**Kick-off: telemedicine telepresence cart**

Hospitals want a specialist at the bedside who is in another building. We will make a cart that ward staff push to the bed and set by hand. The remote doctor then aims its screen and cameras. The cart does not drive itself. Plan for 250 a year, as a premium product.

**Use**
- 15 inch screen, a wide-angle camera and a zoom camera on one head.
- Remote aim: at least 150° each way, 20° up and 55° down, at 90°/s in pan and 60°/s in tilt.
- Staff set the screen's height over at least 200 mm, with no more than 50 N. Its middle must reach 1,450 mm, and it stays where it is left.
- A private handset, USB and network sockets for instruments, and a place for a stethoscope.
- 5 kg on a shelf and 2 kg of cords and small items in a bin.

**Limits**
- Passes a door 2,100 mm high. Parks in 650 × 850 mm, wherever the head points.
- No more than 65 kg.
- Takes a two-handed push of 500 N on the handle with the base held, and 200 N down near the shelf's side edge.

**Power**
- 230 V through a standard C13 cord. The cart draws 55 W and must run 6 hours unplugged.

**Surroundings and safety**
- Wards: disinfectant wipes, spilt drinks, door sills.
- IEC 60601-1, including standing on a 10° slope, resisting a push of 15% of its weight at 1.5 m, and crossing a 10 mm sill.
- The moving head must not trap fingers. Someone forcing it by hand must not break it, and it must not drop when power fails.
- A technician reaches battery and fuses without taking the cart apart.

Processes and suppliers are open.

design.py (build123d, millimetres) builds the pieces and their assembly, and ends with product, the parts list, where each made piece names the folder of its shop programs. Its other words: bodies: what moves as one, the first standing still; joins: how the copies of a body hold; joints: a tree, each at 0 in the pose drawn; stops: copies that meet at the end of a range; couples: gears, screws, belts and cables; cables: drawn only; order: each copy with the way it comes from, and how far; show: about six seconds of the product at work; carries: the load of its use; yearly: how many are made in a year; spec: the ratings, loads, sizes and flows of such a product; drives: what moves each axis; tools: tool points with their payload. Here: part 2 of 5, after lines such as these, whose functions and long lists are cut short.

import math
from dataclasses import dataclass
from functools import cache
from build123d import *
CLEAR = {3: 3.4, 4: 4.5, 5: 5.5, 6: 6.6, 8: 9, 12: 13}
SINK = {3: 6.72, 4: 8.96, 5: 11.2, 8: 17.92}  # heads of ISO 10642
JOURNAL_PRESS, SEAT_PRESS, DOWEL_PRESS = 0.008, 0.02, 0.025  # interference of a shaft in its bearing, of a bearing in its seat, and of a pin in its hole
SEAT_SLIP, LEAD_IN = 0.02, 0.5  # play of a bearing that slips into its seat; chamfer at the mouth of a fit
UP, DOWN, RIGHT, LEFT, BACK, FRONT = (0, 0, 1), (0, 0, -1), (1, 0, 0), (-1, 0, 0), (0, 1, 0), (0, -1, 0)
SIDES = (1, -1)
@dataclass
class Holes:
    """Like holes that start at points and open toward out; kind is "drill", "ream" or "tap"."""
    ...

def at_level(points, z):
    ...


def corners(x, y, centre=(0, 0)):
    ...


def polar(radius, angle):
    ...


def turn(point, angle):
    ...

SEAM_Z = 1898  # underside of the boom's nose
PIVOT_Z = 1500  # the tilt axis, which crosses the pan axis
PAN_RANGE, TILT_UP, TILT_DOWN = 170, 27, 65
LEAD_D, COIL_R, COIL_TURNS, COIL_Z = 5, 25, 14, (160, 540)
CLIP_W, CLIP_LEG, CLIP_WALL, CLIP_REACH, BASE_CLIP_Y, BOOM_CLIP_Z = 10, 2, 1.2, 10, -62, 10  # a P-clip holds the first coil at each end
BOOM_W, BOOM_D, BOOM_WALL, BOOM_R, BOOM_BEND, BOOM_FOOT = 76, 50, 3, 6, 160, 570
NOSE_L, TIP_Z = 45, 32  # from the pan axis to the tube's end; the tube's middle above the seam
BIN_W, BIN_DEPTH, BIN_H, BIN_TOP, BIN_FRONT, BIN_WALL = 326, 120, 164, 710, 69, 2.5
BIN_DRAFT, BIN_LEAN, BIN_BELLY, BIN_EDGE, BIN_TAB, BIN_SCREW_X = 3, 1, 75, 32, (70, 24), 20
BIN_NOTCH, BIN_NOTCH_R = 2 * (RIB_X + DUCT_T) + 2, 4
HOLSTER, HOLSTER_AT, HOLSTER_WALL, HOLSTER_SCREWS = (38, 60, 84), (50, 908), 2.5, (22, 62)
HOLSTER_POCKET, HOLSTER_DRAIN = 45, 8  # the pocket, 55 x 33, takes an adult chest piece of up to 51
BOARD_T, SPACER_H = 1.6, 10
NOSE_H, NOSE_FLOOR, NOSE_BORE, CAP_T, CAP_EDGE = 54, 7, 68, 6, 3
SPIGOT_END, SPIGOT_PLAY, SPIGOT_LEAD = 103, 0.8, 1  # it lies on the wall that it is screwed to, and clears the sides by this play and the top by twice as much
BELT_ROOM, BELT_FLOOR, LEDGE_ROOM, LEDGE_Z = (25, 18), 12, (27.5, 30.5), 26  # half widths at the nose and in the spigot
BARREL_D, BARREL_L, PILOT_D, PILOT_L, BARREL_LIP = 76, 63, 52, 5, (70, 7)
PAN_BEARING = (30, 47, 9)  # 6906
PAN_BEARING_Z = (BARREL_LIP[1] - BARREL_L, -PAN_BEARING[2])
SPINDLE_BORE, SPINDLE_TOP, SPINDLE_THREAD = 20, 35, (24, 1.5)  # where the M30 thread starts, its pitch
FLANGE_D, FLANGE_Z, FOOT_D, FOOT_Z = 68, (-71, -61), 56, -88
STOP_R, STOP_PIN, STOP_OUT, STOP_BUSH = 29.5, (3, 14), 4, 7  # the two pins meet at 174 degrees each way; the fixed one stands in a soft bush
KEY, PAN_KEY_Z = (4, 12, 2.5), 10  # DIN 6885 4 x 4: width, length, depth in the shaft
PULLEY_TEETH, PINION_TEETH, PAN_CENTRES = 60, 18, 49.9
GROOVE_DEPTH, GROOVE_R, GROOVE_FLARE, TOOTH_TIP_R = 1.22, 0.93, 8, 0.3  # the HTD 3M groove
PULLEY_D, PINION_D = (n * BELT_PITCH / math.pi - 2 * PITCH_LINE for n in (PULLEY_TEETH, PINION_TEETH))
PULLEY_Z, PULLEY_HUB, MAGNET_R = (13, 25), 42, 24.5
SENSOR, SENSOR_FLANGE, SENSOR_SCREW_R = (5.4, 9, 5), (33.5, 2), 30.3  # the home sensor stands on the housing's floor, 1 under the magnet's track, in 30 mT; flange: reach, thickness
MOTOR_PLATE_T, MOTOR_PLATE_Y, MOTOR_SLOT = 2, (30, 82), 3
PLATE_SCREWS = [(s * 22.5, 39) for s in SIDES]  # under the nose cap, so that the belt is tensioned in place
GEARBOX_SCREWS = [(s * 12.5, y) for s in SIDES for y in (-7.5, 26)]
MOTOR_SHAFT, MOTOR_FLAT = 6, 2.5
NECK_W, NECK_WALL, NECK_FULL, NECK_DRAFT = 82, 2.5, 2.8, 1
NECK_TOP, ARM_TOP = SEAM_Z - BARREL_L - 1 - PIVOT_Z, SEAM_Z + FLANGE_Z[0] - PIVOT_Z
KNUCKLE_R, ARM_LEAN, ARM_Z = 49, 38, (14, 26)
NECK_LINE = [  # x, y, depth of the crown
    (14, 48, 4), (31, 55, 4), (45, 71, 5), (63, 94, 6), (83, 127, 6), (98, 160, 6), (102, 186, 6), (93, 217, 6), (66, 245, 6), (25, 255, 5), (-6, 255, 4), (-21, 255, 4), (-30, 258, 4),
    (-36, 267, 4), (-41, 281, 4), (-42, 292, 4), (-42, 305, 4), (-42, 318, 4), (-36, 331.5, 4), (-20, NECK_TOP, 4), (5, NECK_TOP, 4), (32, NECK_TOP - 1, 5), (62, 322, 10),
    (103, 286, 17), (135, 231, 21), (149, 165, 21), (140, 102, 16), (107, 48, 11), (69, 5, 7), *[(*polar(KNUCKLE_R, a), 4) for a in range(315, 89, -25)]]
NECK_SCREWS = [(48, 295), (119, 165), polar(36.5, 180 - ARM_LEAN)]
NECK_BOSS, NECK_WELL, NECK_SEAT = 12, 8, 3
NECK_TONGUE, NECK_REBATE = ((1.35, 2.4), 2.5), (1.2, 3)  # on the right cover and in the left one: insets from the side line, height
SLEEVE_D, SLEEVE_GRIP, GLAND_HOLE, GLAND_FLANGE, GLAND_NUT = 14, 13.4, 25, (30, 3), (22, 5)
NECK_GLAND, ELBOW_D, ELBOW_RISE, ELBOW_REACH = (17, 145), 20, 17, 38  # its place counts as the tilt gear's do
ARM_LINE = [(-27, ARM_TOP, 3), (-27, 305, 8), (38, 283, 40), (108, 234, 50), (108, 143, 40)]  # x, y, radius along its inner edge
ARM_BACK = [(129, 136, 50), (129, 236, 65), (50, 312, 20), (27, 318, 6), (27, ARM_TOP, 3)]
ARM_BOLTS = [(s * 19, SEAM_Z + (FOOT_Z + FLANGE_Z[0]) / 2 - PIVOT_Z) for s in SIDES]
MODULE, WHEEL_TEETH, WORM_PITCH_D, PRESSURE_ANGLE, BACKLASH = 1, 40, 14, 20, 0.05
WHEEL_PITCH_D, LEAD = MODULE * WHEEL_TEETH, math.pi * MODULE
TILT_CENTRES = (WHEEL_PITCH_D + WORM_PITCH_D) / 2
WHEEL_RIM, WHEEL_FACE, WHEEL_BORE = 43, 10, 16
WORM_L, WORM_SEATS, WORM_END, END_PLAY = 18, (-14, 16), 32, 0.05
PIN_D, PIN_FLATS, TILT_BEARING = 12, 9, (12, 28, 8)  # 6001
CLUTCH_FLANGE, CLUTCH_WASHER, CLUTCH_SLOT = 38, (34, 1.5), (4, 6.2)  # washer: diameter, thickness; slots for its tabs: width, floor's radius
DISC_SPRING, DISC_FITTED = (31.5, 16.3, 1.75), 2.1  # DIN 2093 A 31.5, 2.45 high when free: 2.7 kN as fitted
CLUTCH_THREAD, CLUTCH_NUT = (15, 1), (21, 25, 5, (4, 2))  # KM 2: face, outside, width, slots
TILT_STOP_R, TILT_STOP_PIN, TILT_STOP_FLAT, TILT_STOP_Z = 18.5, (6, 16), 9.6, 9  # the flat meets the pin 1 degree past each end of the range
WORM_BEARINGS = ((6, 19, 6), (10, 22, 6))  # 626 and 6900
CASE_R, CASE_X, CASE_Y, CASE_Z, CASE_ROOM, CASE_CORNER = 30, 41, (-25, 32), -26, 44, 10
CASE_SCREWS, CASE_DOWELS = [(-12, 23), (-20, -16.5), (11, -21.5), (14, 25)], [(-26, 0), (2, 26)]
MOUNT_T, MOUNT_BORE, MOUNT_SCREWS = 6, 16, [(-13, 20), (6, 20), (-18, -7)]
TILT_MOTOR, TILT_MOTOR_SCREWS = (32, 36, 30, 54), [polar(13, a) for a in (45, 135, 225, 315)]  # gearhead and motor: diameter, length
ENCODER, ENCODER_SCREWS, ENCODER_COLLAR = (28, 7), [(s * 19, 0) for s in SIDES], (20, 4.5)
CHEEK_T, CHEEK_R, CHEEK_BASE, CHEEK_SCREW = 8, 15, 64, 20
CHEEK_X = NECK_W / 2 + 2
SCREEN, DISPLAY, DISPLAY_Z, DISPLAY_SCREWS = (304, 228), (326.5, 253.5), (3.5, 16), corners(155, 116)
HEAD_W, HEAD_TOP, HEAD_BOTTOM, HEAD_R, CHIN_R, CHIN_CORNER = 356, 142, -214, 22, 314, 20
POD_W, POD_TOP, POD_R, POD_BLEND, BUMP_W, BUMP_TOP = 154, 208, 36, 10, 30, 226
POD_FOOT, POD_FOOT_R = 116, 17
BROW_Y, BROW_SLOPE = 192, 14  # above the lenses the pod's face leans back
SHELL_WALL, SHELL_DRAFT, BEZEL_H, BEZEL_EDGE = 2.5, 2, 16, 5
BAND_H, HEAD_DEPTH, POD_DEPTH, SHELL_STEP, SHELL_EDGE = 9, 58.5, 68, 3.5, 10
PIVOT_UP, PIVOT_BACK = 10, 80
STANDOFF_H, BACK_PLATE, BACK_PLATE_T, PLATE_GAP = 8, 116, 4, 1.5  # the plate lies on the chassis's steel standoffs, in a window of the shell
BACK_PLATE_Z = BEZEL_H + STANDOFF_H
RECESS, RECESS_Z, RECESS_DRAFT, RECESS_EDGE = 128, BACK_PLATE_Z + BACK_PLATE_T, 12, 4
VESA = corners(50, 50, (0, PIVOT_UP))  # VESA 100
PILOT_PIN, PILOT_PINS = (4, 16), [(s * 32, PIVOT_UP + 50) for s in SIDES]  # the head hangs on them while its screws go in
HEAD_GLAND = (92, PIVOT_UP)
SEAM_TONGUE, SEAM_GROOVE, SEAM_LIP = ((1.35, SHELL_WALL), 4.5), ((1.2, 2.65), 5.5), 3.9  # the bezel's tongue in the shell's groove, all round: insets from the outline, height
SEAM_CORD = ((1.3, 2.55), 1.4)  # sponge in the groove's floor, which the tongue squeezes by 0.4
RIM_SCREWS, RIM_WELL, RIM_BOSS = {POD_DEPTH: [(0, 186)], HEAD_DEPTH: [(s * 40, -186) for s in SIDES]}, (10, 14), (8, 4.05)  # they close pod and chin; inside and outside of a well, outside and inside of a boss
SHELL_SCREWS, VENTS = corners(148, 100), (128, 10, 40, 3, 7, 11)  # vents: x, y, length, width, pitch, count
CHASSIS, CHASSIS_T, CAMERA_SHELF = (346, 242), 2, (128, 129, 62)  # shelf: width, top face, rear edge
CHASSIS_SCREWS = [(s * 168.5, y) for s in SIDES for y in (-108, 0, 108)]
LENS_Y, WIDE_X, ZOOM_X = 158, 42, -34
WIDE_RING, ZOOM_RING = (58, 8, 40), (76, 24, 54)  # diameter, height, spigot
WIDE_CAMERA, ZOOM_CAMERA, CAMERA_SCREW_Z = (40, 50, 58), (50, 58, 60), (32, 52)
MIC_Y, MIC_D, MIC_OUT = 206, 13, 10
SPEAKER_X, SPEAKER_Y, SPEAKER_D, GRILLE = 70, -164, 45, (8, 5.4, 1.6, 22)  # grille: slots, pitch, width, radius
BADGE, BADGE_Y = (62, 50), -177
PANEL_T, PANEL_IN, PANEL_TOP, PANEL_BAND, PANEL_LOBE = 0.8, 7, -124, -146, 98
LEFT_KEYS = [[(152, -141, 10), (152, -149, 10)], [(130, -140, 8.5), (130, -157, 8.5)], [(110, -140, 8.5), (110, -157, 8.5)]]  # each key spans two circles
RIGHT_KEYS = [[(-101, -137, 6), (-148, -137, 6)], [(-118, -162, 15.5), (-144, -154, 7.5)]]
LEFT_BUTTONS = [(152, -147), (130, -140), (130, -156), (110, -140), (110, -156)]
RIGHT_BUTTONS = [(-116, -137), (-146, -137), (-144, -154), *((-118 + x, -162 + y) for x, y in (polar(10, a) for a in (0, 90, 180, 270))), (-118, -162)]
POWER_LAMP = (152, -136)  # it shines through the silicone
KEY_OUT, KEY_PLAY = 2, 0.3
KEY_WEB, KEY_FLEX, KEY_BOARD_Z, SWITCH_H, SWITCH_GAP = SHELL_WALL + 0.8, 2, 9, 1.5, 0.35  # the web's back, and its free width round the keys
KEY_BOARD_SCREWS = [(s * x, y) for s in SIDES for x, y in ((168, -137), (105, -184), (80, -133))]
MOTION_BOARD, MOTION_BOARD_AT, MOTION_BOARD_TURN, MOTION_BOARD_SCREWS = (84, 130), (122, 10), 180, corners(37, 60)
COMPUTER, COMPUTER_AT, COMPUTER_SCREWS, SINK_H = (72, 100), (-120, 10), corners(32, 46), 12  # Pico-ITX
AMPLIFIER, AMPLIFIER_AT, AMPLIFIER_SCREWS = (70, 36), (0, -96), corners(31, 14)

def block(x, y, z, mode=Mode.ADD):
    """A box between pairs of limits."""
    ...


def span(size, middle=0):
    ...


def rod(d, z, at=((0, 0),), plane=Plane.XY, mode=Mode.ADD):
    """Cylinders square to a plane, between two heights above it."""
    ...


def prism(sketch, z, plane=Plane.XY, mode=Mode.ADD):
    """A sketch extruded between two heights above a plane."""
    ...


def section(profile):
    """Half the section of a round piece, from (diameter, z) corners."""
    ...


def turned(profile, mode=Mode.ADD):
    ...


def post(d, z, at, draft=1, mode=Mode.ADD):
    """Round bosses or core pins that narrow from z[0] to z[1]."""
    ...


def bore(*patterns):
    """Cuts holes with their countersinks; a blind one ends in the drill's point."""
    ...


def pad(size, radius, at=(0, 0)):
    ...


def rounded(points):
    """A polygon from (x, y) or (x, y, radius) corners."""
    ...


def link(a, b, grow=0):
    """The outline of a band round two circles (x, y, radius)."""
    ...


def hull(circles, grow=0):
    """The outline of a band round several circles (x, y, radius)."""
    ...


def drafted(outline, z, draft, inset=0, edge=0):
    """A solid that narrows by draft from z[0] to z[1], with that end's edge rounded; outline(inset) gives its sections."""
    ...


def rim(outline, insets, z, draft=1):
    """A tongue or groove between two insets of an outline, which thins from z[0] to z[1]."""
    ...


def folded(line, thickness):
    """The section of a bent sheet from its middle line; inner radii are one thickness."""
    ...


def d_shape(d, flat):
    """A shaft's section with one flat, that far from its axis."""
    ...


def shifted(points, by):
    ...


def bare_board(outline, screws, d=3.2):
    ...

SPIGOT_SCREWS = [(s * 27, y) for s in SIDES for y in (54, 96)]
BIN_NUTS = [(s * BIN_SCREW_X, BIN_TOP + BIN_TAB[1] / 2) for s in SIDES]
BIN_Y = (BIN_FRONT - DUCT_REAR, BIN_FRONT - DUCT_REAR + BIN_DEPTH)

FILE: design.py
BIN_SLOPE = math.tan(math.radians(BIN_LEAN))
BIN_HOLES = Holes([(x, BIN_WALL, z - BIN_TOP) for x, z in BIN_NUTS], BACK, CLEAR[4], BIN_WALL + 1)


def bin_notch(grow=0):
    """The room for the duct, which widens downward."""
    outline = lambda inset: pad((BIN_NOTCH - 2 * inset, 200 - 2 * inset), 2.5 - inset, (0, -100))
    return drafted(outline, (BIN_TAB[1], -BIN_H - 5), -BIN_LEAN, BIN_TAB[1] * BIN_SLOPE - grow)


@cache
def bin_body(inset=0):
    outline = lambda k: pad((BIN_W - 2 * k, BIN_DEPTH - 2 * k), 0, (0, sum(BIN_Y) / 2))
    with BuildPart(mode=Mode.PRIVATE) as body:
        add(drafted(outline, (0, inset - BIN_H), BIN_DRAFT, inset))
        fillet(body.edges().group_by(Axis.Z)[0].filter_by(Axis.Y), BIN_BELLY - inset)
        fillet([e for k in (0, -1) for e in body.faces().sort_by(Axis.Y)[k].edges() if e.center().Z < -1], BIN_EDGE - inset)
        add(bin_notch(inset), mode=Mode.SUBTRACT)
        fillet([e for e in body.edges(Select.NEW) if e.center().Z < -1], BIN_NOTCH_R - inset)
    return body.part


def bin_moulding():
    width, height = BIN_TAB
    tab = lambda k: pad((width - 6 * k, BIN_WALL - k), 0, (0, BIN_WALL / 2 - 1.5 * k))
    with BuildPart() as piece:
        add(bin_body())
        add(bin_body(BIN_WALL), mode=Mode.SUBTRACT)
        add(drafted(tab, (0, height), BIN_LEAN / 2))
    return piece.part


def make_bin():
    with BuildPart() as piece:
        add(bin_moulding())
        bore(BIN_HOLES)
    return piece.part


def make_holster():
    """A cup for the stethoscope's chest piece."""
    depth, width, height = HOLSTER
    with BuildPart() as cup:
        block((0, depth), span(width), (0, height))
        fillet(cup.edges().group_by(Axis.X)[-1].filter_by_position(Axis.Z, -1, height - 1), 8)
        offset(amount=-HOLSTER_WALL, openings=cup.faces().sort_by(Axis.Z)[-1])
        prism(pad((depth - HOLSTER_WALL, width - HOLSTER_WALL), 7, (depth / 2, 0)), (height - HOLSTER_POCKET - HOLSTER_WALL, height - HOLSTER_POCKET))
        rod(HOLSTER_DRAIN, (0, height), [(depth / 2, 0)], mode=Mode.SUBTRACT)
        rod(CLEAR[4], (0, HOLSTER_WALL), [(0, z) for z in HOLSTER_SCREWS], Plane.YZ, Mode.SUBTRACT)
        rod(8.5, (depth - HOLSTER_WALL, depth), [(0, z) for z in HOLSTER_SCREWS], Plane.YZ, Mode.SUBTRACT)
    return cup.part


# ---- Pan unit


def nose_outline(length=NOSE_L):
    with BuildSketch(mode=Mode.PRIVATE) as plan:
        Circle(BOOM_W / 2)
        Rectangle(BOOM_W, length, align=(Align.CENTER, Align.MIN))
    return plan.sketch


def channel(half_widths, step):
    """A pocket from the nose's bore out through the spigot's end, which changes its width between two places."""
    right = [(half_widths[0], 0), (half_widths[0], step[0], 30), (half_widths[1], step[1], 30), (half_widths[1], SPIGOT_END + 16)]
    return rounded([*right, *[(-x, *rest) for x, *rest in right[::-1]]])


SPIGOT = pad((BOOM_W - 2 * BOOM_WALL - 2 * SPIGOT_PLAY, BOOM_D - 2 * BOOM_WALL - 2 * SPIGOT_PLAY), BOOM_R - BOOM_WALL, (0, TIP_Z - SPIGOT_PLAY))
SPIGOT_UNDER = TIP_Z - BOOM_D / 2 + BOOM_WALL
BELT_CHANNEL, MOTOR_CHANNEL = channel(BELT_ROOM, (22, 36)), channel(LEDGE_ROOM, (40, 52))
BARREL_SCREWS = [polar(30, a) for a in (45, 135, 225, 315)]
HOUSING_HOLES = {
    "barrel": Holes(at_level(BARREL_SCREWS, NOSE_FLOOR), UP, CLEAR[4], NOSE_FLOOR),
    "cap": Holes([(s * 31, 32, NOSE_H) for s in SIDES], UP, 3, 8, "tap", blind=True),
    "plate": Holes(at_level(PLATE_SCREWS, LEDGE_Z), UP, 4, 10, "tap", blind=True),
    "sensor": Holes([(-SENSOR_SCREW_R, 0, 0)], DOWN, 3, NOSE_FLOOR, "tap"),
    "boom": Holes(at_level(SPIGOT_SCREWS, SPIGOT_UNDER), DOWN, 4, 9, "tap", blind=True)}


def make_pan_housing():
    with BuildPart() as housing:
        extrude(nose_outline(), NOSE_H)
        prism(SPIGOT, (-SPIGOT_END, -NOSE_L), Plane.XZ)
        chamfer(housing.faces().sort_by(Axis.Y)[-1].edges(), SPIGOT_LEAD)
        rod(NOSE_BORE, (NOSE_FLOOR, NOSE_H), mode=Mode.SUBTRACT)
        rod(PILOT_D, (0, NOSE_FLOOR), mode=Mode.SUBTRACT)
        prism(BELT_CHANNEL, (BELT_FLOOR, NOSE_H), mode=Mode.SUBTRACT)
        prism(MOTOR_CHANNEL, (LEDGE_Z, NOSE_H), mode=Mode.SUBTRACT)
        bore(*HOUSING_HOLES.values())
    return housing.part


CAP_HOLES = Holes(at_level(HOUSING_HOLES["cap"].points, CAP_T), UP, CLEAR[3], CAP_T, sink=SINK[3])


def make_nose_cap():
    with BuildPart() as cap:
        extrude(nose_outline(), CAP_T)
        fillet(cap.edges().group_by(Axis.Z)[-1].filter_by_position(Axis.Y, -BOOM_W, NOSE_L - 1), CAP_EDGE)
        rod(NOSE_BORE - 0.6, (-3, 0))  # locating lip
        rod(NOSE_BORE - 5, (-3, CAP_T - NECK_WALL), mode=Mode.SUBTRACT)
        block(span(2 * BELT_ROOM[0]), (0, NOSE_L - NECK_WALL), (-3, CAP_T - NECK_WALL), Mode.SUBTRACT)
        bore(CAP_HOLES)
    return cap.part


PAN_ID, PAN_OD, PAN_B = PAN_BEARING
PAN_SEAT, PIVOT_SEAT = (bearing[1] - SEAT_PRESS for bearing in (PAN_BEARING, TILT_BEARING))
BARREL_OUTSIDE = [(BARREL_D - 1.6, -BARREL_L), (BARREL_D, 0.8 - BARREL_L), (BARREL_D, -0.8), (BARREL_D - 1.6, 0), (PILOT_D - 0.04, 0), (PILOT_D - 0.04, PILOT_L - 0.8), (PILOT_D - 1.6, PILOT_L)]
BARREL_INSIDE = [(BARREL_LIP[0], -BARREL_L), (BARREL_LIP[0], PAN_BEARING_Z[0]), (PAN_OD + 1, PAN_BEARING_Z[0]), (PAN_SEAT, PAN_BEARING_Z[0] + 0.5), (PAN_SEAT, PAN_BEARING_Z[0] + PAN_B),
                 (PAN_OD - 4, PAN_BEARING_Z[0] + PAN_B), (PAN_OD - 4, -PAN_B), (PAN_SEAT, -PAN_B), (PAN_SEAT, PILOT_L - 0.5), (PAN_OD + 1, PILOT_L)]
BARREL_HOLES = {
    "housing": Holes(at_level(BARREL_SCREWS, 0), UP, 4, 11, "tap", blind=True),
    "stop": Holes([(-STOP_R, 0, PAN_BEARING_Z[0])], DOWN, STOP_BUSH, STOP_PIN[1] - STOP_OUT, blind=True)}


def make_pan_barrel():
    with BuildPart() as barrel:
        turned(BARREL_OUTSIDE + BARREL_INSIDE[::-1])
        bore(*BARREL_HOLES.values())
    return barrel.part


THREAD_RELIEF = (PAN_ID - 2.4, 3.5)  # diameter, width
SPINDLE_OUTSIDE = [(FOOT_D - 1.6, FOOT_Z), (FOOT_D, FOOT_Z + 0.8), (FOOT_D, FLANGE_Z[0]), (FLANGE_D, FLANGE_Z[0]), (FLANGE_D, FLANGE_Z[1] - 0.5), (FLANGE_D - 1, FLANGE_Z[1]),
                   (PAN_ID + 5, FLANGE_Z[1]), (PAN_ID + 5, PAN_BEARING_Z[0]), (PAN_ID, PAN_BEARING_Z[0]), (PAN_ID, SPINDLE_TOP - 1.2), (PAN_ID - 2.4, SPINDLE_TOP)]
SPINDLE_INSIDE = [(SPINDLE_BORE + 2 * LEAD_IN, FOOT_Z), (SPINDLE_BORE, FOOT_Z + LEAD_IN), (SPINDLE_BORE, SPINDLE_TOP - LEAD_IN), (SPINDLE_BORE + 2 * LEAD_IN, SPINDLE_TOP)]
SPINDLE_HOLES = {
    "arm": Holes([(ARM_Z[0], x, y + PIVOT_Z - SEAM_Z) for x, y in ARM_BOLTS], RIGHT, 6, 16, "tap", blind=True),
    "stop": Holes([(STOP_R, 0, FLANGE_Z[1])], UP, STOP_PIN[0] - DOWEL_PRESS, FLANGE_Z[1] - FLANGE_Z[0], "ream")}


def key_outline():
    with BuildSketch(mode=Mode.PRIVATE) as slot:
        SlotOverall(KEY[1], KEY[0], rotation=90)
    return slot.sketch


def make_pan_spindle():
    """The head's leads pass through it; the neck's arm is bolted to the flat on its foot."""
    with BuildPart() as spindle:
        turned(SPINDLE_OUTSIDE + SPINDLE_INSIDE[::-1])
        (d, width), z = THREAD_RELIEF, SPINDLE_THREAD[0]
        turned([(d, z - width), (PAN_ID, z - width), (PAN_ID, z), (d, z)], Mode.SUBTRACT)
        block((ARM_Z[0], FOOT_D), span(FOOT_D), (FOOT_Z, FLANGE_Z[0]), Mode.SUBTRACT)
        prism(Pos(0, PAN_KEY_Z) * key_outline(), (PAN_ID / 2 - KEY[2], PAN_ID), Plane.YZ, Mode.SUBTRACT)
        bore(*SPINDLE_HOLES.values())
    return spindle.part


def pulley_section(d, teeth):
    """HTD grooves: a round bottom, flanks that flare, and rounded tips."""
    bottom, reach = d / 2 - GROOVE_DEPTH + GROOVE_R, 1
    groove = link((bottom, 0, GROOVE_R), (bottom + reach, 0, GROOVE_R + reach * math.sin(math.radians(GROOVE_FLARE))))
    with BuildSketch(mode=Mode.PRIVATE) as toothed:
        Circle(d / 2)
        with PolarLocations(0, teeth):
            add(groove, mode=Mode.SUBTRACT)
        fillet([v for v in toothed.vertices() if math.hypot(v.X, v.Y) > d / 2 - 0.01], TOOTH_TIP_R)
    return toothed.sketch


def keyway(shaft):
    """How far a hub's keyway reaches from the axis."""
    return shaft / 2 + KEY[0] - KEY[2] + 0.3


PULLEY_OUTSIDE = [(PAN_ID + 5, 0), (PAN_ID + 5, 1.5), (PULLEY_HUB, 5), (PULLEY_HUB, PULLEY_Z[0]), (PULLEY_D + 1, PULLEY_Z[0]), (PULLEY_D + 1, PULLEY_Z[1])]
PULLEY_BORE = PAN_ID + 0.02
PULLEY_INSIDE = [(PULLEY_BORE + 1, 0), (PULLEY_BORE, 0.5), (PULLEY_BORE, PULLEY_Z[1] - 0.5), (PULLEY_BORE + 1, PULLEY_Z[1])]
MAGNET_HOLE = Holes([(-MAGNET_R, 0, PULLEY_Z[0])], DOWN, 3.05, 2, blind=True)  # over the home sensor when the head looks straight ahead


def make_pan_pulley():
    with BuildPart() as pulley:
        prism(pulley_section(PULLEY_D, PULLEY_TEETH), (0, PULLEY_Z[1]))
        turned(PULLEY_OUTSIDE + PULLEY_INSIDE[::-1], Mode.INTERSECT)
        bore(MAGNET_HOLE)
        block((0, keyway(PAN_ID)), span(KEY[0]), (0, PULLEY_Z[1]), Mode.SUBTRACT)
    return pulley.part


def motor_plate_flat():
    front, rear = MOTOR_PLATE_Y
    with BuildSketch(mode=Mode.PRIVATE) as flat:
        add(pad((2 * LEDGE_ROOM[0] - 1, rear - front), 2, (0, (front + rear) / 2)))
        with Locations(*PLATE_SCREWS):
            SlotCenterToCenter(MOTOR_SLOT, CLEAR[4], rotation=90, mode=Mode.SUBTRACT)
        with Locations((0, PAN_CENTRES)):
            Circle(6.1, mode=Mode.SUBTRACT)
            with Locations(*GEARBOX_SCREWS):
                Circle(CLEAR[3] / 2, mode=Mode.SUBTRACT)
    return flat.sketch


def make_motor_plate():
    """Its slots tension the belt, whose pull presses its rear end on the ledges."""
    with BuildPart() as plate:
        prism(motor_plate_flat(), (0, MOTOR_PLATE_T))
    return plate.part


# ---- Neck and tilt gear


def along_arm(points):
    """Points of the gear case, as the neck sees them."""
    return [(*turn(p[:2], -ARM_LEAN), *p[2:]) for p in points]


def neck_section(inset, side=1, share=0):
    """The neck's side line, drawn in by the crown at a share of the way to its flank."""
    count, points, steps = len(NECK_LINE), [Vector(x, y) for x, y, _ in NECK_LINE], [0]
    inward = [(points[(k + 1) % count] - points[k - 1]).normalized().cross(Vector(UP)) for k in range(count)]
    for k in range(count):
        steps.append(steps[-1] + (points[(k + 1) % count] - points[k]).length)
    crown = 1 - (1 - min(share, 0.995) ** NECK_FULL) ** (1 / NECK_FULL)
    line = [p + n * (inset + depth * crown + share * NECK_W / 2 * math.tan(math.radians(NECK_DRAFT))) + Vector(0, 0, side * share * (NECK_W / 2 - inset)) for p, n, (*_, depth) in zip(points, inward, NECK_LINE)]
    return Wire([Edge.make_spline(line, periodic=True, parameters=steps)])


def neck_outline(inset=0):
    return Face(neck_section(inset))


@cache
def neck_body(side, inset=0):
    """Half of the neck as a solid."""
    return Solid.make_loft([neck_section(inset, side, share) for share in (0, 0.1, 0.25, 0.4, 0.55, 0.7, 0.85, 0.95, 1)])


def neck_wells(side):
    """The room for the cover's screws, which bear on seats next to the arm."""
    seat = ARM_Z[side > 0]
    with BuildPart(mode=Mode.PRIVATE) as wells:
        post(NECK_WELL, (side * (NECK_W / 2 + 5), seat + side * NECK_SEAT), NECK_SCREWS, 0.6)
        rod(CLEAR[3], (seat, seat + side * NECK_SEAT), NECK_SCREWS)
    return wells.part


def neck_cover(side):
    with BuildPart() as cover:
        add(neck_body(side))
        add(neck_body(side, NECK_WALL), mode=Mode.SUBTRACT)
        if side > 0:
            add(rim(neck_outline, NECK_TONGUE[0], (0, -NECK_TONGUE[1])))
        else:
            add(drafted(neck_outline, (0, -NECK_REBATE[1]), NECK_DRAFT, NECK_REBATE[0]), mode=Mode.SUBTRACT)
            rod(GLAND_HOLE, (-NECK_W, 0), along_arm([NECK_GLAND]), mode=Mode.SUBTRACT)
        post(NECK_BOSS, (side * (NECK_W / 2 - 1.5), ARM_Z[side > 0]), NECK_SCREWS, 0.6)
        add(neck_wells(side), mode=Mode.SUBTRACT)
        rod(PIN_D + 1.5, (0, side * NECK_W), mode=Mode.SUBTRACT)
        rod(FLANGE_D + 1.5, (-NECK_TOP - 5, 9 - NECK_TOP), plane=Plane.XZ, mode=Mode.SUBTRACT)
    return cover.part


def make_neck_cover_left():
    return neck_cover(-1)


def make_neck_cover_right():
    return neck_cover(1)


ARM_T = ARM_Z[1] - ARM_Z[0]
ARM_HOLES = {
    "spindle": Holes(at_level(ARM_BOLTS, ARM_T), UP, CLEAR[6], ARM_T),
    "case": Holes(at_level(along_arm(CASE_SCREWS), ARM_T), UP, CLEAR[3], ARM_T),
    "dowels": Holes(at_level(along_arm(CASE_DOWELS), 0), DOWN, 3.02, ARM_T, "ream"),
    "stop": Holes([(*polar(TILT_STOP_R, 180 + (TILT_DOWN - TILT_UP) / 2), 0)], DOWN, TILT_STOP_PIN[0] - DOWEL_PRESS, ARM_T, "ream"),
    "covers": Holes(at_level(NECK_SCREWS, 0), DOWN, 3, ARM_T, "tap")}
BEARING_RELIEF = 22


def case_outline():
    """The wheel's round with the worm's square beside it."""
    return rounded([(CASE_X, CASE_Y[0], CASE_CORNER), (CASE_X, CASE_Y[1]), (-CASE_R, CASE_Y[1], CASE_R), (-CASE_R, -CASE_R, CASE_R), (8, -CASE_R, 20), (16, CASE_Y[0], 10)])


def arm_flat():
    lid = along_arm([(18, CASE_Y[1], 7), (CASE_X, CASE_Y[1], 4), (CASE_X, CASE_Y[0], CASE_CORNER), (16, CASE_Y[0], 10), (6, -31, 15), (-18, -31, 26), (-46, 0, 8), (-3, 45, 20)])
    return rounded([*ARM_LINE, *lid[::-1], *ARM_BACK])


def make_neck_arm():
    """The neck's spine; its lower end is the gear case's lid and holds one bearing of the pivot and the stop pin."""
    with BuildPart() as arm:
        prism(arm_flat(), (0, ARM_T))
        rod(PIVOT_SEAT, (0, TILT_BEARING[2]), mode=Mode.SUBTRACT)
        rod(BEARING_RELIEF, (0, ARM_T), mode=Mode.SUBTRACT)
        bore(*ARM_HOLES.values())
    return arm.part


WORM_PLANE = Plane((TILT_CENTRES, 0, 0), x_dir=RIGHT, z_dir=BACK)
WORM_FLOOR = WORM_SEATS[0] - WORM_BEARINGS[0][2]
# The worm's bore steps down, each step a (diameter, floor): the 6900's seat, a relief, the 626's seat, and a hole for a sleeve. Both outer rings slip in, so each bearing
# has one tight ring only. The 626 goes in first, with retaining compound; the sleeve backs its inner ring while the worm is pressed home, so no force passes the balls.
WORM_BORE = [(WORM_BEARINGS[1][1] + SEAT_SLIP, WORM_SEATS[1] - 0.1), (20.5, WORM_SEATS[0]), (WORM_BEARINGS[0][1] + SEAT_SLIP, WORM_FLOOR), (14, CASE_Y[0])]
CASE_HOLES = {
    "arm": Holes(at_level(CASE_SCREWS, ARM_Z[0]), UP, 3, 9, "tap", blind=True),
    "dowels": Holes(at_level(CASE_DOWELS, ARM_Z[0]), UP, 3 - DOWEL_PRESS, 6, "ream", blind=True),
    "mount": Holes([(TILT_CENTRES + x, CASE_Y[1], -y) for x, y in MOUNT_SCREWS], BACK, 3, 7, "tap", blind=True),
    "encoder": Holes(at_level(ENCODER_SCREWS, CASE_Z), DOWN, 3, 7, "tap", blind=True)}


def lead_in(d, z, plane=Plane.XY):
    """Chamfers the mouth of a bore that opens upward at a height above a plane."""
    add(Solid.make_cone(d / 2 - LEAD_IN, d / 2 + LEAD_IN, 2 * LEAD_IN, plane.offset(z - 2 * LEAD_IN)), mode=Mode.SUBTRACT)


def make_gear_case():
    with BuildPart() as case:
        prism(case_outline(), (CASE_Z, ARM_Z[0]))
        rod(CASE_ROOM, span(2 * ARM_Z[0]), mode=Mode.SUBTRACT)
        rod(PIVOT_SEAT, (-ARM_Z[0] - TILT_BEARING[2], 0), mode=Mode.SUBTRACT)
        rod(BEARING_RELIEF, (CASE_Z, 0), mode=Mode.SUBTRACT)
        lead_in(PIVOT_SEAT, -ARM_Z[0])
        for d, floor in WORM_BORE:
            rod(d, (floor, CASE_Y[1]), plane=WORM_PLANE, mode=Mode.SUBTRACT)
        lead_in(WORM_BORE[0][0], CASE_Y[1], WORM_PLANE)
        lead_in(WORM_BORE[2][0], WORM_SEATS[0], WORM_PLANE)
        bore(*CASE_HOLES.values())
    return case.part


MOUNT_SPIGOT = (WORM_BEARINGS[1][1] - 0.06, CASE_Y[1] - WORM_SEATS[1] - WORM_BEARINGS[1][2] - END_PLAY)  # it keeps the upper bearing in
MOUNT_OUTLINE = rounded([(16, 25, 8), (-18, 25, 4), (-23, -4, 6), (-23, -12, 4), (-12, -13.5, 6), (16, -13.5, 5)])
MOUNT_HOLES = {
    "case": Holes(at_level(MOUNT_SCREWS, MOUNT_T), UP, CLEAR[3], MOUNT_T),
    "motor": Holes(at_level(TILT_MOTOR_SCREWS, -MOUNT_SPIGOT[1]), DOWN, CLEAR[3], MOUNT_SPIGOT[1] + MOUNT_T)}
MOUNT_COUNTERBORE = (6, MOUNT_SPIGOT[1] + 3.2)  # from the spigot's end, whose side it scallops


def make_motor_mount():
    with BuildPart() as mount:
        prism(MOUNT_OUTLINE, (0, MOUNT_T))
        rod(MOUNT_SPIGOT[0], (-MOUNT_SPIGOT[1], 0))
        rod(MOUNT_BORE, (-MOUNT_SPIGOT[1], MOUNT_T), mode=Mode.SUBTRACT)
        rod(MOUNT_COUNTERBORE[0], (-MOUNT_SPIGOT[1], MOUNT_COUNTERBORE[1] - MOUNT_SPIGOT[1]), TILT_MOTOR_SCREWS, mode=Mode.SUBTRACT)
        bore(*MOUNT_HOLES.values())
    return mount.part


WORM_D, WORM_ROOT = WORM_PITCH_D + 2 * MODULE, WORM_PITCH_D - 2.5 * MODULE
WORM_GROOVE = LEAD / 2 + BACKLASH - 2.5 * MODULE * math.tan(math.radians(PRESSURE_ANGLE))  # its width at the root
FOOT_SEAT, TOP_SEAT = (bearing[0] + JOURNAL_PRESS for bearing in WORM_BEARINGS)

WORM_OUTSIDE = [(FOOT_SEAT - 1.6, WORM_FLOOR), (FOOT_SEAT, WORM_FLOOR + 0.8), (FOOT_SEAT, WORM_SEATS[0]), (9, WORM_SEATS[0]), (9, -WORM_L / 2), (WORM_ROOT - 0.3, -WORM_L / 2), (WORM_D, 1.4 - WORM_L / 2),
                (WORM_D, WORM_L / 2 - 1.4), (WORM_ROOT - 0.3, WORM_L / 2), (WORM_ROOT - 0.3, WORM_SEATS[1]), (TOP_SEAT, WORM_SEATS[1]), (TOP_SEAT, WORM_END - 0.5), (TOP_SEAT - 1, WORM_END)]
WORM_SOCKET, WORM_PILOT = (MOTOR_SHAFT + 0.04, MOTOR_FLAT + 0.02, 9.5), Holes([(0, 0, WORM_END)], UP, 5, 12, blind=True, sink=MOTOR_SHAFT + 2 * LEAD_IN)


def make_worm():
    """One start, right hand; its lead angle of 4 degrees locks the tilt."""
    flank = (WORM_D + 0.4 - WORM_ROOT) / 2 * math.tan(math.radians(PRESSURE_ANGLE))
    groove = section([(WORM_ROOT, -WORM_GROOVE / 2), (WORM_D + 0.4, -WORM_GROOVE / 2 - flank), (WORM_D + 0.4, WORM_GROOVE / 2 + flank), (WORM_ROOT, WORM_GROOVE / 2)])
    one_turn = Solid.sweep(groove.face(), Edge.make_helix(LEAD, LEAD, WORM_PITCH_D / 2), is_frenet=True)
    with BuildPart() as worm:
        turned([(0, WORM_FLOOR), *WORM_OUTSIDE, (0, WORM_END)])
        for k in range(-4, 4):
            add(Pos(0, 0, k * LEAD) * one_turn, mode=Mode.SUBTRACT)
        bore(WORM_PILOT)
        prism(d_shape(*WORM_SOCKET[:2]), (WORM_END - WORM_SOCKET[2], WORM_END), mode=Mode.SUBTRACT)
    return worm.part


def wheel_flank(radius, z, side):
    """The angle at which one flank of a gap lies on a radius of the wheel: as far as the worm's thread reaches there while the two roll."""
    reach = []
    for angle in (k / 200 for k in range(-90, 91)):
        toward = TILT_CENTRES - radius * math.cos(angle)
        half = LEAD / 4 + BACKLASH / 2 + (WORM_PITCH_D / 2 - math.hypot(toward, z)) * math.tan(math.radians(PRESSURE_ANGLE))
        along = radius * math.sin(angle) - LEAD * math.atan2(z, toward) / math.tau
        reach.append(side * angle + (half - side * along) / (WHEEL_PITCH_D / 2))
    return side * math.degrees(max(reach))


def wheel_gap(z):
    """The section of the gap on +x, at a distance from the wheel's middle plane."""
    root = TILT_CENTRES - math.sqrt((WORM_D / 2 + 0.25 * MODULE) ** 2 - z**2)
    radii = [root + 3 * MODULE * k / 4 for k in range(5)]
    rising, falling = ([Vector(*polar(r, wheel_flank(r, z, s)), z) for r in radii] for s in SIDES)
    return Wire([Edge.make_spline(rising), Edge.make_line(rising[-1], falling[-1]), Edge.make_spline(falling[::-1]), Edge.make_line(falling[0], rising[0])])


def make_worm_wheel():
    """Its throat wraps the worm, so the flanks meet along lines: 200 MPa under the head's weight, 390 where the clutch slips, of 425 that the bronze bears. Its faces are the clutch's."""
    end = WHEEL_FACE / 2
    gap = Solid.make_loft([wheel_gap(k * (end + 0.2) / 3) for k in range(-3, 4)])
    with BuildPart() as wheel:
        turned([(WHEEL_BORE + 1, -end), (WHEEL_RIM, -end), (WHEEL_RIM, end), (WHEEL_BORE + 1, end), (WHEEL_BORE, end - LEAD_IN), (WHEEL_BORE, LEAD_IN - end)])
        Torus(TILT_CENTRES, WORM_PITCH_D / 2 - MODULE, mode=Mode.SUBTRACT)
        with PolarLocations(0, WHEEL_TEETH):
            add(Rot(0, 0, 180 / WHEEL_TEETH) * gap, mode=Mode.SUBTRACT)
    return wheel.part


# The disc spring clamps the wheel between the pin's flange and the washer. Greased (0.11), the two faces carry 8 N m, nearly four times
# what the head's weight asks; a hand that forces the head slips them before the teeth suffer.
WASHER_Z = -WHEEL_FACE / 2 - CLUTCH_WASHER[1]
SPRING_Z = WASHER_Z - DISC_FITTED
PIN_END, PIN_SHOULDER, WHEEL_SEAT, SEAT_END = CHEEK_X + CHEEK_T - 0.3, ARM_Z[0] - END_PLAY, WHEEL_BORE - 0.04, SPRING_Z + 0.4
PIN_RELIEF = (CLUTCH_THREAD[0] - 1.6, (SEAT_END - 1.5, SEAT_END))
PIN_TIP = (PIN_FLATS - 2 * LEAD_IN, 1.5)  # each end tapers to less than its flats, which leads it into bearing and cheek: diameter, length
PIN_OUTSIDE = [(PIN_TIP[0], -PIN_END), (PIN_D, PIN_TIP[1] - PIN_END), (PIN_D, -PIN_SHOULDER), (CLUTCH_THREAD[0] - 1, -PIN_SHOULDER), (CLUTCH_THREAD[0], 0.5 - PIN_SHOULDER), (CLUTCH_THREAD[0], SEAT_END),
               (WHEEL_SEAT, SEAT_END), (WHEEL_SEAT, WHEEL_FACE / 2), (CLUTCH_FLANGE, WHEEL_FACE / 2), (CLUTCH_FLANGE, PIN_SHOULDER - 0.5), (CLUTCH_THREAD[0], PIN_SHOULDER - 0.5),
               (CLUTCH_THREAD[0], PIN_SHOULDER), (PIN_D, PIN_SHOULDER), (PIN_D, PIN_END - PIN_TIP[1]), (PIN_TIP[0], PIN_END)]
PIN_HOLES = [Holes([(0, 0, s * PIN_END)], (0, 0, s), 5, 13, "tap", blind=True) for s in SIDES]


def tab_slot():
    with BuildSketch(mode=Mode.PRIVATE) as slot:
        SlotCenterPoint((0, -(PIN_SHOULDER + WHEEL_FACE / 2) / 2), (0, -WHEEL_FACE / 2), CLUTCH_SLOT[0])
    return slot.sketch


def make_pivot_pin():
    """Its flange is one face of the clutch and carries the stop flat; the flats at its ends drive the cheeks."""
    with BuildPart() as pin:
        turned([(0, -PIN_END), *PIN_OUTSIDE, (0, PIN_END)])
        d, (low, high) = PIN_RELIEF
        turned([(d, low), (CLUTCH_THREAD[0], low), (CLUTCH_THREAD[0], high), (d, high)], Mode.SUBTRACT)
        for x, z in corners(1, 1):
            block((x * PIN_FLATS / 2, x * PIN_D), span(PIN_D), (z * CHEEK_X, z * PIN_END), Mode.SUBTRACT)
        for s in SIDES:
            prism(tab_slot(), (s * CLUTCH_SLOT[1], s * WHEEL_BORE), Plane.YZ, Mode.SUBTRACT)
        block((-CLUTCH_FLANGE, -TILT_STOP_FLAT), span(CLUTCH_FLANGE), (TILT_STOP_Z, PIN_SHOULDER), Mode.SUBTRACT)
        bore(*PIN_HOLES)
    return pin.part


def clutch_washer_flat():
    (width, floor), play = CLUTCH_SLOT, 0.15
    with BuildSketch(mode=Mode.PRIVATE) as flat:
        Circle(CLUTCH_WASHER[0] / 2)
        Circle(WHEEL_BORE / 2 + play, mode=Mode.SUBTRACT)
        with Locations(*[(s * (floor + play + width / 2), 0) for s in SIDES]):
            Rectangle(width, width - 2 * play)
    return flat.sketch


def make_clutch_washer():
    """Its tabs keep the slipping wheel from turning the spring and the nut."""
    with BuildPart() as washer:
        prism(clutch_washer_flat(), (0, CLUTCH_WASHER[1]))
    return washer.part


CHEEK_H = PIVOT_BACK - BACK_PLATE_Z - BACK_PLATE_T
CHEEK_HOLES = Holes([(-CHEEK_H, s * CHEEK_SCREW, CHEEK_T / 2) for s in SIDES], LEFT, 4, 10, "tap", blind=True)


def cheek_outline():
    foot = [(-CHEEK_H + 8, CHEEK_BASE / 2), (-CHEEK_H, CHEEK_BASE / 2), (-CHEEK_H, -CHEEK_BASE / 2), (-CHEEK_H + 8, -CHEEK_BASE / 2)]
    toe = Vector(foot[0])
    touch = polar(CHEEK_R, math.degrees(math.atan2(toe.Y, toe.X) - math.acos(CHEEK_R / toe.length)))
    with BuildSketch(mode=Mode.PRIVATE) as plan:
        with BuildLine():
            Polyline(touch, *foot, (touch[0], -touch[1]))
            ThreePointArc((touch[0], -touch[1]), (CHEEK_R, 0), touch)
        make_face()
    return plan.sketch


def cheek_eye():
    with BuildSketch(mode=Mode.PRIVATE) as eye:
        Circle(PIN_D / 2 + 0.02)
        Rectangle(PIN_FLATS + 0.03, 2 * PIN_D, mode=Mode.INTERSECT)
    return eye.sketch


def make_cheek():
    with BuildPart() as cheek:
        prism(cheek_outline(), (0, CHEEK_T))
        prism(cheek_eye(), (0, CHEEK_T), mode=Mode.SUBTRACT)
        bore(CHEEK_HOLES)
    return cheek.part


BACK_PLATE_HOLES = Holes(at_level(corners(CHEEK_X + CHEEK_T / 2, CHEEK_SCREW, (0, PIVOT_UP)), 0), DOWN, CLEAR[4], BACK_PLATE_T, sink=SINK[4])


def back_plate_flat():
    with BuildSketch(mode=Mode.PRIVATE) as flat:
        add(pad((BACK_PLATE, BACK_PLATE), 8, (0, PIVOT_UP)))
        with Locations(*VESA, *PILOT_PINS):
            Circle(CLEAR[4] / 2, mode=Mode.SUBTRACT)
    return flat.sketch


def make_back_plate():
    with BuildPart() as plate:
        prism(back_plate_flat(), (0, BACK_PLATE_T))
        bore(BACK_PLATE_HOLES)
    return plate.part


# ---- Head


def face_outline(inset=0):
    """The screen's frame with its round chin."""
    with BuildSketch(mode=Mode.PRIVATE) as plan:
        x, top = HEAD_W / 2 - inset, HEAD_TOP - inset
        jaw = HEAD_BOTTOM + CHIN_R - math.sqrt((CHIN_R - inset) ** 2 - x**2)
        with BuildLine():
            Polyline((x, jaw), (x, top), (-x, top), (-x, jaw))
            ThreePointArc((-x, jaw), (0, HEAD_BOTTOM + inset), (x, jaw))
        make_face()
        for y, radius in ((HEAD_TOP, HEAD_R), (HEAD_BOTTOM, CHIN_CORNER)):
            fillet([plan.vertices().sort_by_distance((s * HEAD_W / 2, y))[0] for s in SIDES], radius - inset)
    return plan.sketch


def pod_outline(inset=0):
    right = [(POD_W / 2 - inset, POD_FOOT + inset, POD_FOOT_R - inset), (POD_W / 2 - inset, POD_TOP - inset, POD_R - inset)]
    return rounded([*right, *[(-x, y, r) for x, y, r in right[::-1]]])


@cache
def head_outline(inset=0):
    """The frame, the camera pod and the microphone's bump as one line."""
    with BuildSketch(mode=Mode.PRIVATE) as plan:
        add(face_outline(inset))
        add(pod_outline(inset))
        with Locations((0, BUMP_TOP - BUMP_W / 2)):
            Circle(BUMP_W / 2 - inset)
        for x, y, radius in ((POD_W / 2, HEAD_TOP, POD_BLEND), (BUMP_W / 2, POD_TOP, POD_BLEND / 2)):
            fillet([plan.vertices().sort_by_distance((s * (x - inset), y - inset))[0] for s in SIDES], radius + inset)
    return plan.sketch


SPEAKERS = [(s * SPEAKER_X, SPEAKER_Y) for s in SIDES]
LENSES = [(WIDE_X, LENS_Y), (ZOOM_X, LENS_Y)]
RIM_PLACES = [p for points in RIM_SCREWS.values() for p in points]


def bezel_openings():
    count, pitch, width, radius = GRILLE
    with BuildSketch(mode=Mode.PRIVATE) as cuts:
        RectangleRounded(*SCREEN, 1)
        for at, d in zip([*LENSES, (0, MIC_Y)], (WIDE_RING[2], ZOOM_RING[2], MIC_D)):
            with Locations(at):
                Circle(d / 2 + 0.05)
        for y in (pitch * (k - (count - 1) / 2) for k in range(count)):
            with Locations(*shifted(SPEAKERS, (0, y))):
                SlotOverall(2 * math.sqrt(radius**2 - y**2), width)
        for key in LEFT_KEYS + RIGHT_KEYS:
            add(link(*key, KEY_PLAY))
    return cuts.sketch


def brow(inset=0):
    """What the leaning face takes off the pod on both sides of the microphone."""
    rise = BUMP_TOP - BROW_Y
    wedge = rounded([(BROW_Y, inset), (BROW_Y, -1), (BUMP_TOP, -1), (BUMP_TOP, inset + rise * math.tan(math.radians(BROW_SLOPE)))])
    with BuildPart(mode=Mode.PRIVATE) as wedges:
        for s in SIDES:
            prism(wedge, (s * (BUMP_W / 2 + 0.5 - inset), s * POD_W), Plane.YZ)
    return wedges.part


@cache
def bezel_body():
    """The bezel as a solid, without what the mould's rear half forms."""
    with BuildPart(mode=Mode.PRIVATE) as body:
        add(drafted(head_outline, (BEZEL_H, 0), SHELL_DRAFT, edge=BEZEL_EDGE))
        add(brow(), mode=Mode.SUBTRACT)
        prism(bezel_openings(), (0, SHELL_WALL), mode=Mode.SUBTRACT)
        prism(pad(BADGE, 2, (0, BADGE_Y)), (0, 0.4), mode=Mode.SUBTRACT)
    return body.part


def make_bezel():
    with BuildPart() as bezel:
        add(bezel_body())
        add(drafted(head_outline, (BEZEL_H, SHELL_WALL), SHELL_DRAFT, SHELL_WALL, BEZEL_EDGE - SHELL_WALL) - brow(SHELL_WALL), mode=Mode.SUBTRACT)
        add(rim(head_outline, SEAM_TONGUE[0], (BEZEL_H, BEZEL_H + SEAM_TONGUE[1])))
        for points, top, d, pilot in ((CHASSIS_SCREWS, BEZEL_H, 6.4, 2.3), (KEY_BOARD_SCREWS, KEY_BOARD_Z, 5, 1.75), (RIM_PLACES, BEZEL_H, *RIM_BOSS)):
            post(d, (SHELL_WALL, top), points)
            post(pilot, (top, SHELL_WALL), points, 0.5, Mode.SUBTRACT)
        with Locations(*SPEAKERS):  # seats of the speakers
            add(Solid.revolve(section([(SPEAKER_D + 0.2, SHELL_WALL), (SPEAKER_D + 3.2, SHELL_WALL), (SPEAKER_D + 3, 6), (SPEAKER_D + 0.4, 6)]).face(), 360, Axis.Z))
    return bezel.part


def recess_outline(inset=0):
    return pad((RECESS - 2 * inset, RECESS - 2 * inset), 11 - inset, (0, PIVOT_UP))


@cache
def shell_body(inset=0):
    """The rear shell as a solid: a band that meets the bezel, the case of the electronics, the pod, and the recess for the neck."""
    rear = BEZEL_H + BAND_H
    with BuildPart(mode=Mode.PRIVATE) as body:
        add(drafted(head_outline, (BEZEL_H, rear - inset), SHELL_DRAFT, inset, 3 - inset))
        add(drafted(face_outline, (BEZEL_H, HEAD_DEPTH - inset), SHELL_DRAFT, SHELL_STEP + inset, SHELL_EDGE - inset))
        add(drafted(pod_outline, (BEZEL_H, POD_DEPTH - inset), SHELL_DRAFT, SHELL_STEP + inset, SHELL_EDGE - inset))
        add(drafted(recess_outline, (RECESS_Z - inset, HEAD_DEPTH + 1), -RECESS_DRAFT, -inset * 0.8), mode=Mode.SUBTRACT)
        fillet(body.edges(Select.NEW), RECESS_EDGE - inset)
        fillet(body.edges().filter_by_position(Axis.Z, RECESS_Z - inset - 0.01, RECESS_Z - inset + 0.01), 1 + inset)
    return body.part


def shell_openings():
    """The window for the back plate, through which the shell also slides back along the neck, and the holes in the back."""
    x, y, length, width, pitch, count = VENTS
    window = pad((BACK_PLATE + 2 * PLATE_GAP,) * 2, 8 + PLATE_GAP, (0, PIVOT_UP))
    with BuildSketch(mode=Mode.PRIVATE) as back:
        with Locations(HEAD_GLAND):
            Circle(GLAND_HOLE / 2)
        with Locations(*SHELL_SCREWS):
            Circle(CLEAR[4] / 2)
        with Locations(*[(s * x, y) for s in SIDES]):
            with GridLocations(0, pitch, 1, count):
                SlotOverall(length, width)
    return [(window, (RECESS_Z - SHELL_WALL, RECESS_Z)), (back.sketch, (HEAD_DEPTH - SHELL_WALL, HEAD_DEPTH))]


def shell_wells():
    """The room for the screws that draw the shell onto the bezel's bosses."""
    with BuildPart(mode=Mode.PRIVATE) as wells:
        post(RIM_WELL[0], (BEZEL_H + SHELL_WALL, POD_DEPTH + 1), RIM_PLACES, -1)
        rod(CLEAR[3], (BEZEL_H, BEZEL_H + SHELL_WALL), RIM_PLACES)
    return wells.part


def make_rear_shell():
    with BuildPart() as shell:
        add(shell_body())
        add(shell_body(SHELL_WALL), mode=Mode.SUBTRACT)
        lip = (BEZEL_H, BEZEL_H + BAND_H - 2)
        add(drafted(head_outline, lip, SHELL_DRAFT, SHELL_WALL - 1) - drafted(head_outline, lip, SHELL_DRAFT, SEAM_LIP))
        add(rim(head_outline, SEAM_GROOVE[0], (BEZEL_H, BEZEL_H + SEAM_GROOVE[1])), mode=Mode.SUBTRACT)
        for back, points in RIM_SCREWS.items():
            post(RIM_WELL[1], (BEZEL_H, back - SHELL_WALL / 2), points, -1)
        add(shell_wells(), mode=Mode.SUBTRACT)
        for sketch, z in shell_openings():
            prism(sketch, z, mode=Mode.SUBTRACT)
    return shell.part


def make_seam_cord():
    """Drawn at its free height."""
    (outside, inside), floor = SEAM_CORD[0], BEZEL_H + SEAM_GROOVE[1]
    with BuildPart() as cord:  # its round section is drawn square
        prism(head_outline(outside) - head_outline(inside), (floor - SEAM_CORD[1], floor))
    return cord.part


BOARD_STANDOFFS = [*shifted(MOTION_BOARD_SCREWS, MOTION_BOARD_AT), *shifted(COMPUTER_SCREWS, COMPUTER_AT), *shifted(AMPLIFIER_SCREWS, AMPLIFIER_AT)]
CAMERA_SCREWS = [(x, z - BEZEL_H) for x in (WIDE_X, ZOOM_X) for z in CAMERA_SCREW_Z]
SHELF_LINE = [(CHASSIS[1] / 2 - 5, CHASSIS_T / 2), (CAMERA_SHELF[1] - CHASSIS_T / 2, CHASSIS_T / 2), (CAMERA_SHELF[1] - CHASSIS_T / 2, CAMERA_SHELF[2] - BEZEL_H)]
STANDOFF_HOLE = {3: 4.2, 4: 7.1}
DISPLAY_PLUG, SHELF_WINDOW = (-20, 88), pad((24, 28), 6, (6.5, 26))


def chassis_flat():
    with BuildSketch(mode=Mode.PRIVATE) as flat:
        RectangleRounded(*CHASSIS, 6)
        for points, d in ((CHASSIS_SCREWS + DISPLAY_SCREWS, CLEAR[3]), (BOARD_STANDOFFS, STANDOFF_HOLE[3]), (VESA + SHELL_SCREWS, STANDOFF_HOLE[4]), (PILOT_PINS, PILOT_PIN[0])):
            with Locations(*points):
                Circle(d / 2, mode=Mode.SUBTRACT)
        for size, at in (((60, 24), DISPLAY_PLUG), ((70, 70), (0, -5)), ((44, 70), MOTION_BOARD_AT), ((40, 60), COMPUTER_AT)):
            add(pad(size, 8, at), mode=Mode.SUBTRACT)
    return flat.sketch


def make_chassis():
    with BuildPart() as chassis:
        prism(chassis_flat(), (0, CHASSIS_T))
        prism(folded(SHELF_LINE, CHASSIS_T), span(CAMERA_SHELF[0]), Plane.YZ)
        rod(CLEAR[3], span(CHASSIS_T, CHASSIS_T / 2 - CAMERA_SHELF[1]), CAMERA_SCREWS, Plane.XZ, Mode.SUBTRACT)
        prism(SHELF_WINDOW, span(CHASSIS_T, CHASSIS_T / 2 - CAMERA_SHELF[1]), Plane.XZ, Mode.SUBTRACT)
    return chassis.part


GASKET_T = 1.5


def gasket_flat():
    with BuildSketch(mode=Mode.PRIVATE) as flat:
        RectangleRounded(SCREEN[0] + 18, SCREEN[1] + 18, 3)
        RectangleRounded(SCREEN[0] + 2, SCREEN[1] + 2, 1, mode=Mode.SUBTRACT)
    return flat.sketch


def make_display_gasket():
    """Drawn at its free thickness; the display squeezes it by a third."""
    with BuildPart() as gasket:
        prism(gasket_flat(), (0, GASKET_T))
    return gasket.part


def panel_flat():
    with BuildSketch(mode=Mode.PRIVATE) as flat:
        add(face_outline(PANEL_IN))
        add(pad((HEAD_W - 4 * PANEL_IN, 200), 8, (0, PANEL_TOP - 100)), mode=Mode.INTERSECT)
        add(pad((2 * SPEAKER_X, 100), 0, (0, PANEL_BAND - 50)), mode=Mode.SUBTRACT)
        for x, y in SPEAKERS:
            add(link((x, y, PANEL_LOBE - SPEAKER_X), (x, y - 60, PANEL_LOBE - SPEAKER_X)), mode=Mode.SUBTRACT)
        fillet(flat.vertices().group_by(Axis.Y)[0], 8)
        for key in LEFT_KEYS + RIGHT_KEYS:
            add(link(*key, KEY_PLAY), mode=Mode.SUBTRACT)
    return flat.sketch


def make_control_panel():
    with BuildPart() as panel:
        prism(panel_flat(), (0, PANEL_T))
    return panel.part


def key_mat(keys, buttons, lamps=()):
    """Keys on a thin web, with a plunger behind each button and a rim that stands on the board."""
    circles = [c for key in keys for c in key]
    with BuildPart() as mat:
        for key in keys:
            prism(link(*key), (-KEY_OUT, SHELL_WALL))
        rod(7, (-KEY_OUT - 0.6, -KEY_OUT), buttons)
        for at in lamps:
            rod(4, (-KEY_OUT - 0.6, -KEY_OUT), [at])
        prism(hull(circles, KEY_FLEX + 1.4), (SHELL_WALL, KEY_BOARD_Z))
        prism(hull(circles, KEY_FLEX), (KEY_WEB, KEY_BOARD_Z), mode=Mode.SUBTRACT)
        rod(4, (KEY_WEB, KEY_BOARD_Z - SWITCH_H - SWITCH_GAP), buttons)
    return mat.part


def make_key_mat_left():
    return key_mat(LEFT_KEYS, LEFT_BUTTONS, [POWER_LAMP])


def make_key_mat_right():
    return key_mat(RIGHT_KEYS, RIGHT_BUTTONS)


def key_board_outline():
    with BuildSketch(mode=Mode.PRIVATE) as plan:
        add(face_outline(5))
        add(pad((HEAD_W, 200), 0, (0, -DISPLAY[1] / 2 - 100.75)), mode=Mode.INTERSECT)
        add(pad((2 * PANEL_LOBE - 4, 200), 6, (0, -238.5)), mode=Mode.SUBTRACT)
    return plan.sketch


def make_key_board():
    return bare_board(key_board_outline(), KEY_BOARD_SCREWS, 2.7)


def make_motion_board():
    return bare_board(pad(MOTION_BOARD, 3), MOTION_BOARD_SCREWS)


def ring_outside(d, height, spigot):
    """A lens ring points to +z; its spigot sits in the bezel."""
    return [(spigot - 0.8, -SHELL_WALL), (spigot, 0.4 - SHELL_WALL), (spigot, 0), (d, 0), (d, height - 1.5), (d - 3, height)]


WIDE_INSIDE = [(24, -SHELL_WALL), (24, 3), (WIDE_RING[0] - 8, WIDE_RING[1])]
GLASS = (68, 2)
ZOOM_INSIDE = [(48, -SHELL_WALL), (48, 3), (GLASS[0] - 8, 12), (GLASS[0] - 8, ZOOM_RING[1] - 3), (GLASS[0] + 2, ZOOM_RING[1] - 3), (GLASS[0] + 2, ZOOM_RING[1])]


def make_wide_lens_ring():
    with BuildPart() as ring:
        turned(ring_outside(*WIDE_RING) + WIDE_INSIDE[::-1])
    return ring.part


def make_zoom_lens_hood():
    with BuildPart() as ring:
        turned(ring_outside(*ZOOM_RING) + ZOOM_INSIDE[::-1])
    return ring.part


# ---- Standard and bought parts

CAP_HEAD = {3: (5.5, 2.5), 4: (7, 3), 5: (8.5, 4), 6: (10, 5), 8: (13, 6)}  # ISO 4762: diameter, key
BUTTON_HEAD = {3: (5.7, 1.65, 2), 4: (7.6, 2.2, 2.5), 5: (9.5, 2.75, 3), 6: (10.5, 3.3, 4)}  # ISO 7380: diameter, height, key


def hexagon(across):
    with BuildSketch(mode=Mode.PRIVATE) as sketch:
        RegularPolygon(across / 2, 6, major_radius=False)
    return sketch.sketch


def screw(d, length, head, key):
    """A plain shank under a head's (diameter, z) corners, with a hexagon socket."""
    top = head[-1][1]
    with BuildPart() as piece:
        turned([(0, -length), (0.77 * d, -length), (d, 0.12 * d - length), *head, (0, top)])
        prism(hexagon(key), (top - 0.4 * d, top), mode=Mode.SUBTRACT)
    return piece.part


def cap_screw(d, length):
    across, key = CAP_HEAD[d]
    return screw(d, length, [(d, 0), (across, 0), (across, 0.9 * d), (0.9 * across, d)], key)


def button_screw(d, length):
    across, height, key = BUTTON_HEAD[d]
    return screw(d, length, [(d, 0), (across, 0), (across, 0.15 * height), (0.85 * across, 0.5 * height), (0.5 * across, height)], key)


def sunk_screw(d, length):
    return screw(d, length, [(d, (d - SINK[d]) / 2), (SINK[d], 0)], 0.62 * d)


def set_screw(d, length):
    return screw(d, length, [(d, 0)], d / 2)


def tapping_screw(d, length):
    with BuildPart() as piece:
        turned([(0, -length), (0.2 * d, -length), (d, 0.8 * d - length), (d, 0), (1.9 * d, 0), (1.9 * d, 0.48 * d), (1.25 * d, 0.83 * d), (0, 0.83 * d)])
        for size in ((d, d / 4), (d / 4, d)):
            prism(pad(size, 0), (0.4 * d, d), mode=Mode.SUBTRACT)
    return piece.part


def sleeve(bore_d, *steps):
    """A ring of (diameter, from, to) steps round a bore."""
    with BuildPart() as piece:
        for d, *z in steps:
            rod(d, z)
        if bore_d:
            rod(bore_d, (steps[0][1], steps[-1][2]), mode=Mode.SUBTRACT)
    return piece.part


def dowel(d, length, lead=0.3):
    with BuildPart() as piece:
        turned([(0, 0), (d - 2 * lead, 0), (d, lead), (d, length - lead), (d - 2 * lead, length), (0, length)])
    return piece.part


def lock_nut(d, across, height):
    with BuildPart() as piece:
        prism(hexagon(across), (0, 0.75 * height))
        rod(0.9 * across, (0, height))
        rod(d, (0, height), mode=Mode.SUBTRACT)
    return piece.part


def bearing(d, outside, width):
    """Its inner and outer ring."""
    middle = d + 0.32 * (outside - d)
    return sleeve(d, (middle, 0, width)), sleeve(middle + 0.6, (outside, 0, width))


def make_spacer():
    with BuildPart() as piece:
        prism(hexagon(5.5), (0, SPACER_H))
        rod(3, (-6, 0))
        rod(3, (SPACER_H - 7, SPACER_H), mode=Mode.SUBTRACT)
    return piece.part


def make_key():
    with BuildPart() as piece:
        prism(key_outline(), (0, KEY[0]), Plane.YZ)
    return piece.part


def ring_nut(d, face, outside, width, slot):
    """A slotted bearing nut; it bears with its narrow face, at z = 0."""
    with BuildPart() as piece:
        turned([(d, 0), (face, 0), (outside, 0.29 * (outside - face)), (outside, width), (d, width)])
        with PolarLocations(outside / 2, 4, start_angle=45):
            Box(2 * slot[1], slot[0], 2 * width, mode=Mode.SUBTRACT)
    return piece.part


def make_disc_spring():
    """As fitted, with its outer rim on z = 0."""
    outside, inside, thickness = DISC_SPRING
    with BuildPart() as piece:
        turned([(outside, 0), (outside, thickness), (inside, DISC_FITTED), (inside, DISC_FITTED - thickness)])
    return piece.part


CLIP_LOOP = LEAD_D + CLIP_WALL  # the height of the loop's middle


def make_harness_clip():
    """A P-clip for the twin lead, placed by its screw's hole; its legs lie on z = 0."""
    loop = [(CLIP_REACH, CLIP_LOOP + s * LEAD_D / 2, LEAD_D / 2) for s in SIDES]
    with BuildPart() as piece:
        block((-4.5, CLIP_REACH), span(CLIP_W), (0, CLIP_LEG))
        prism(link(*loop, CLIP_WALL), span(CLIP_W), Plane.XZ)
        prism(link(*loop), span(CLIP_W), Plane.XZ, Mode.SUBTRACT)
        rod(CLEAR[3], (0, CLIP_LEG), mode=Mode.SUBTRACT)
    return piece.part
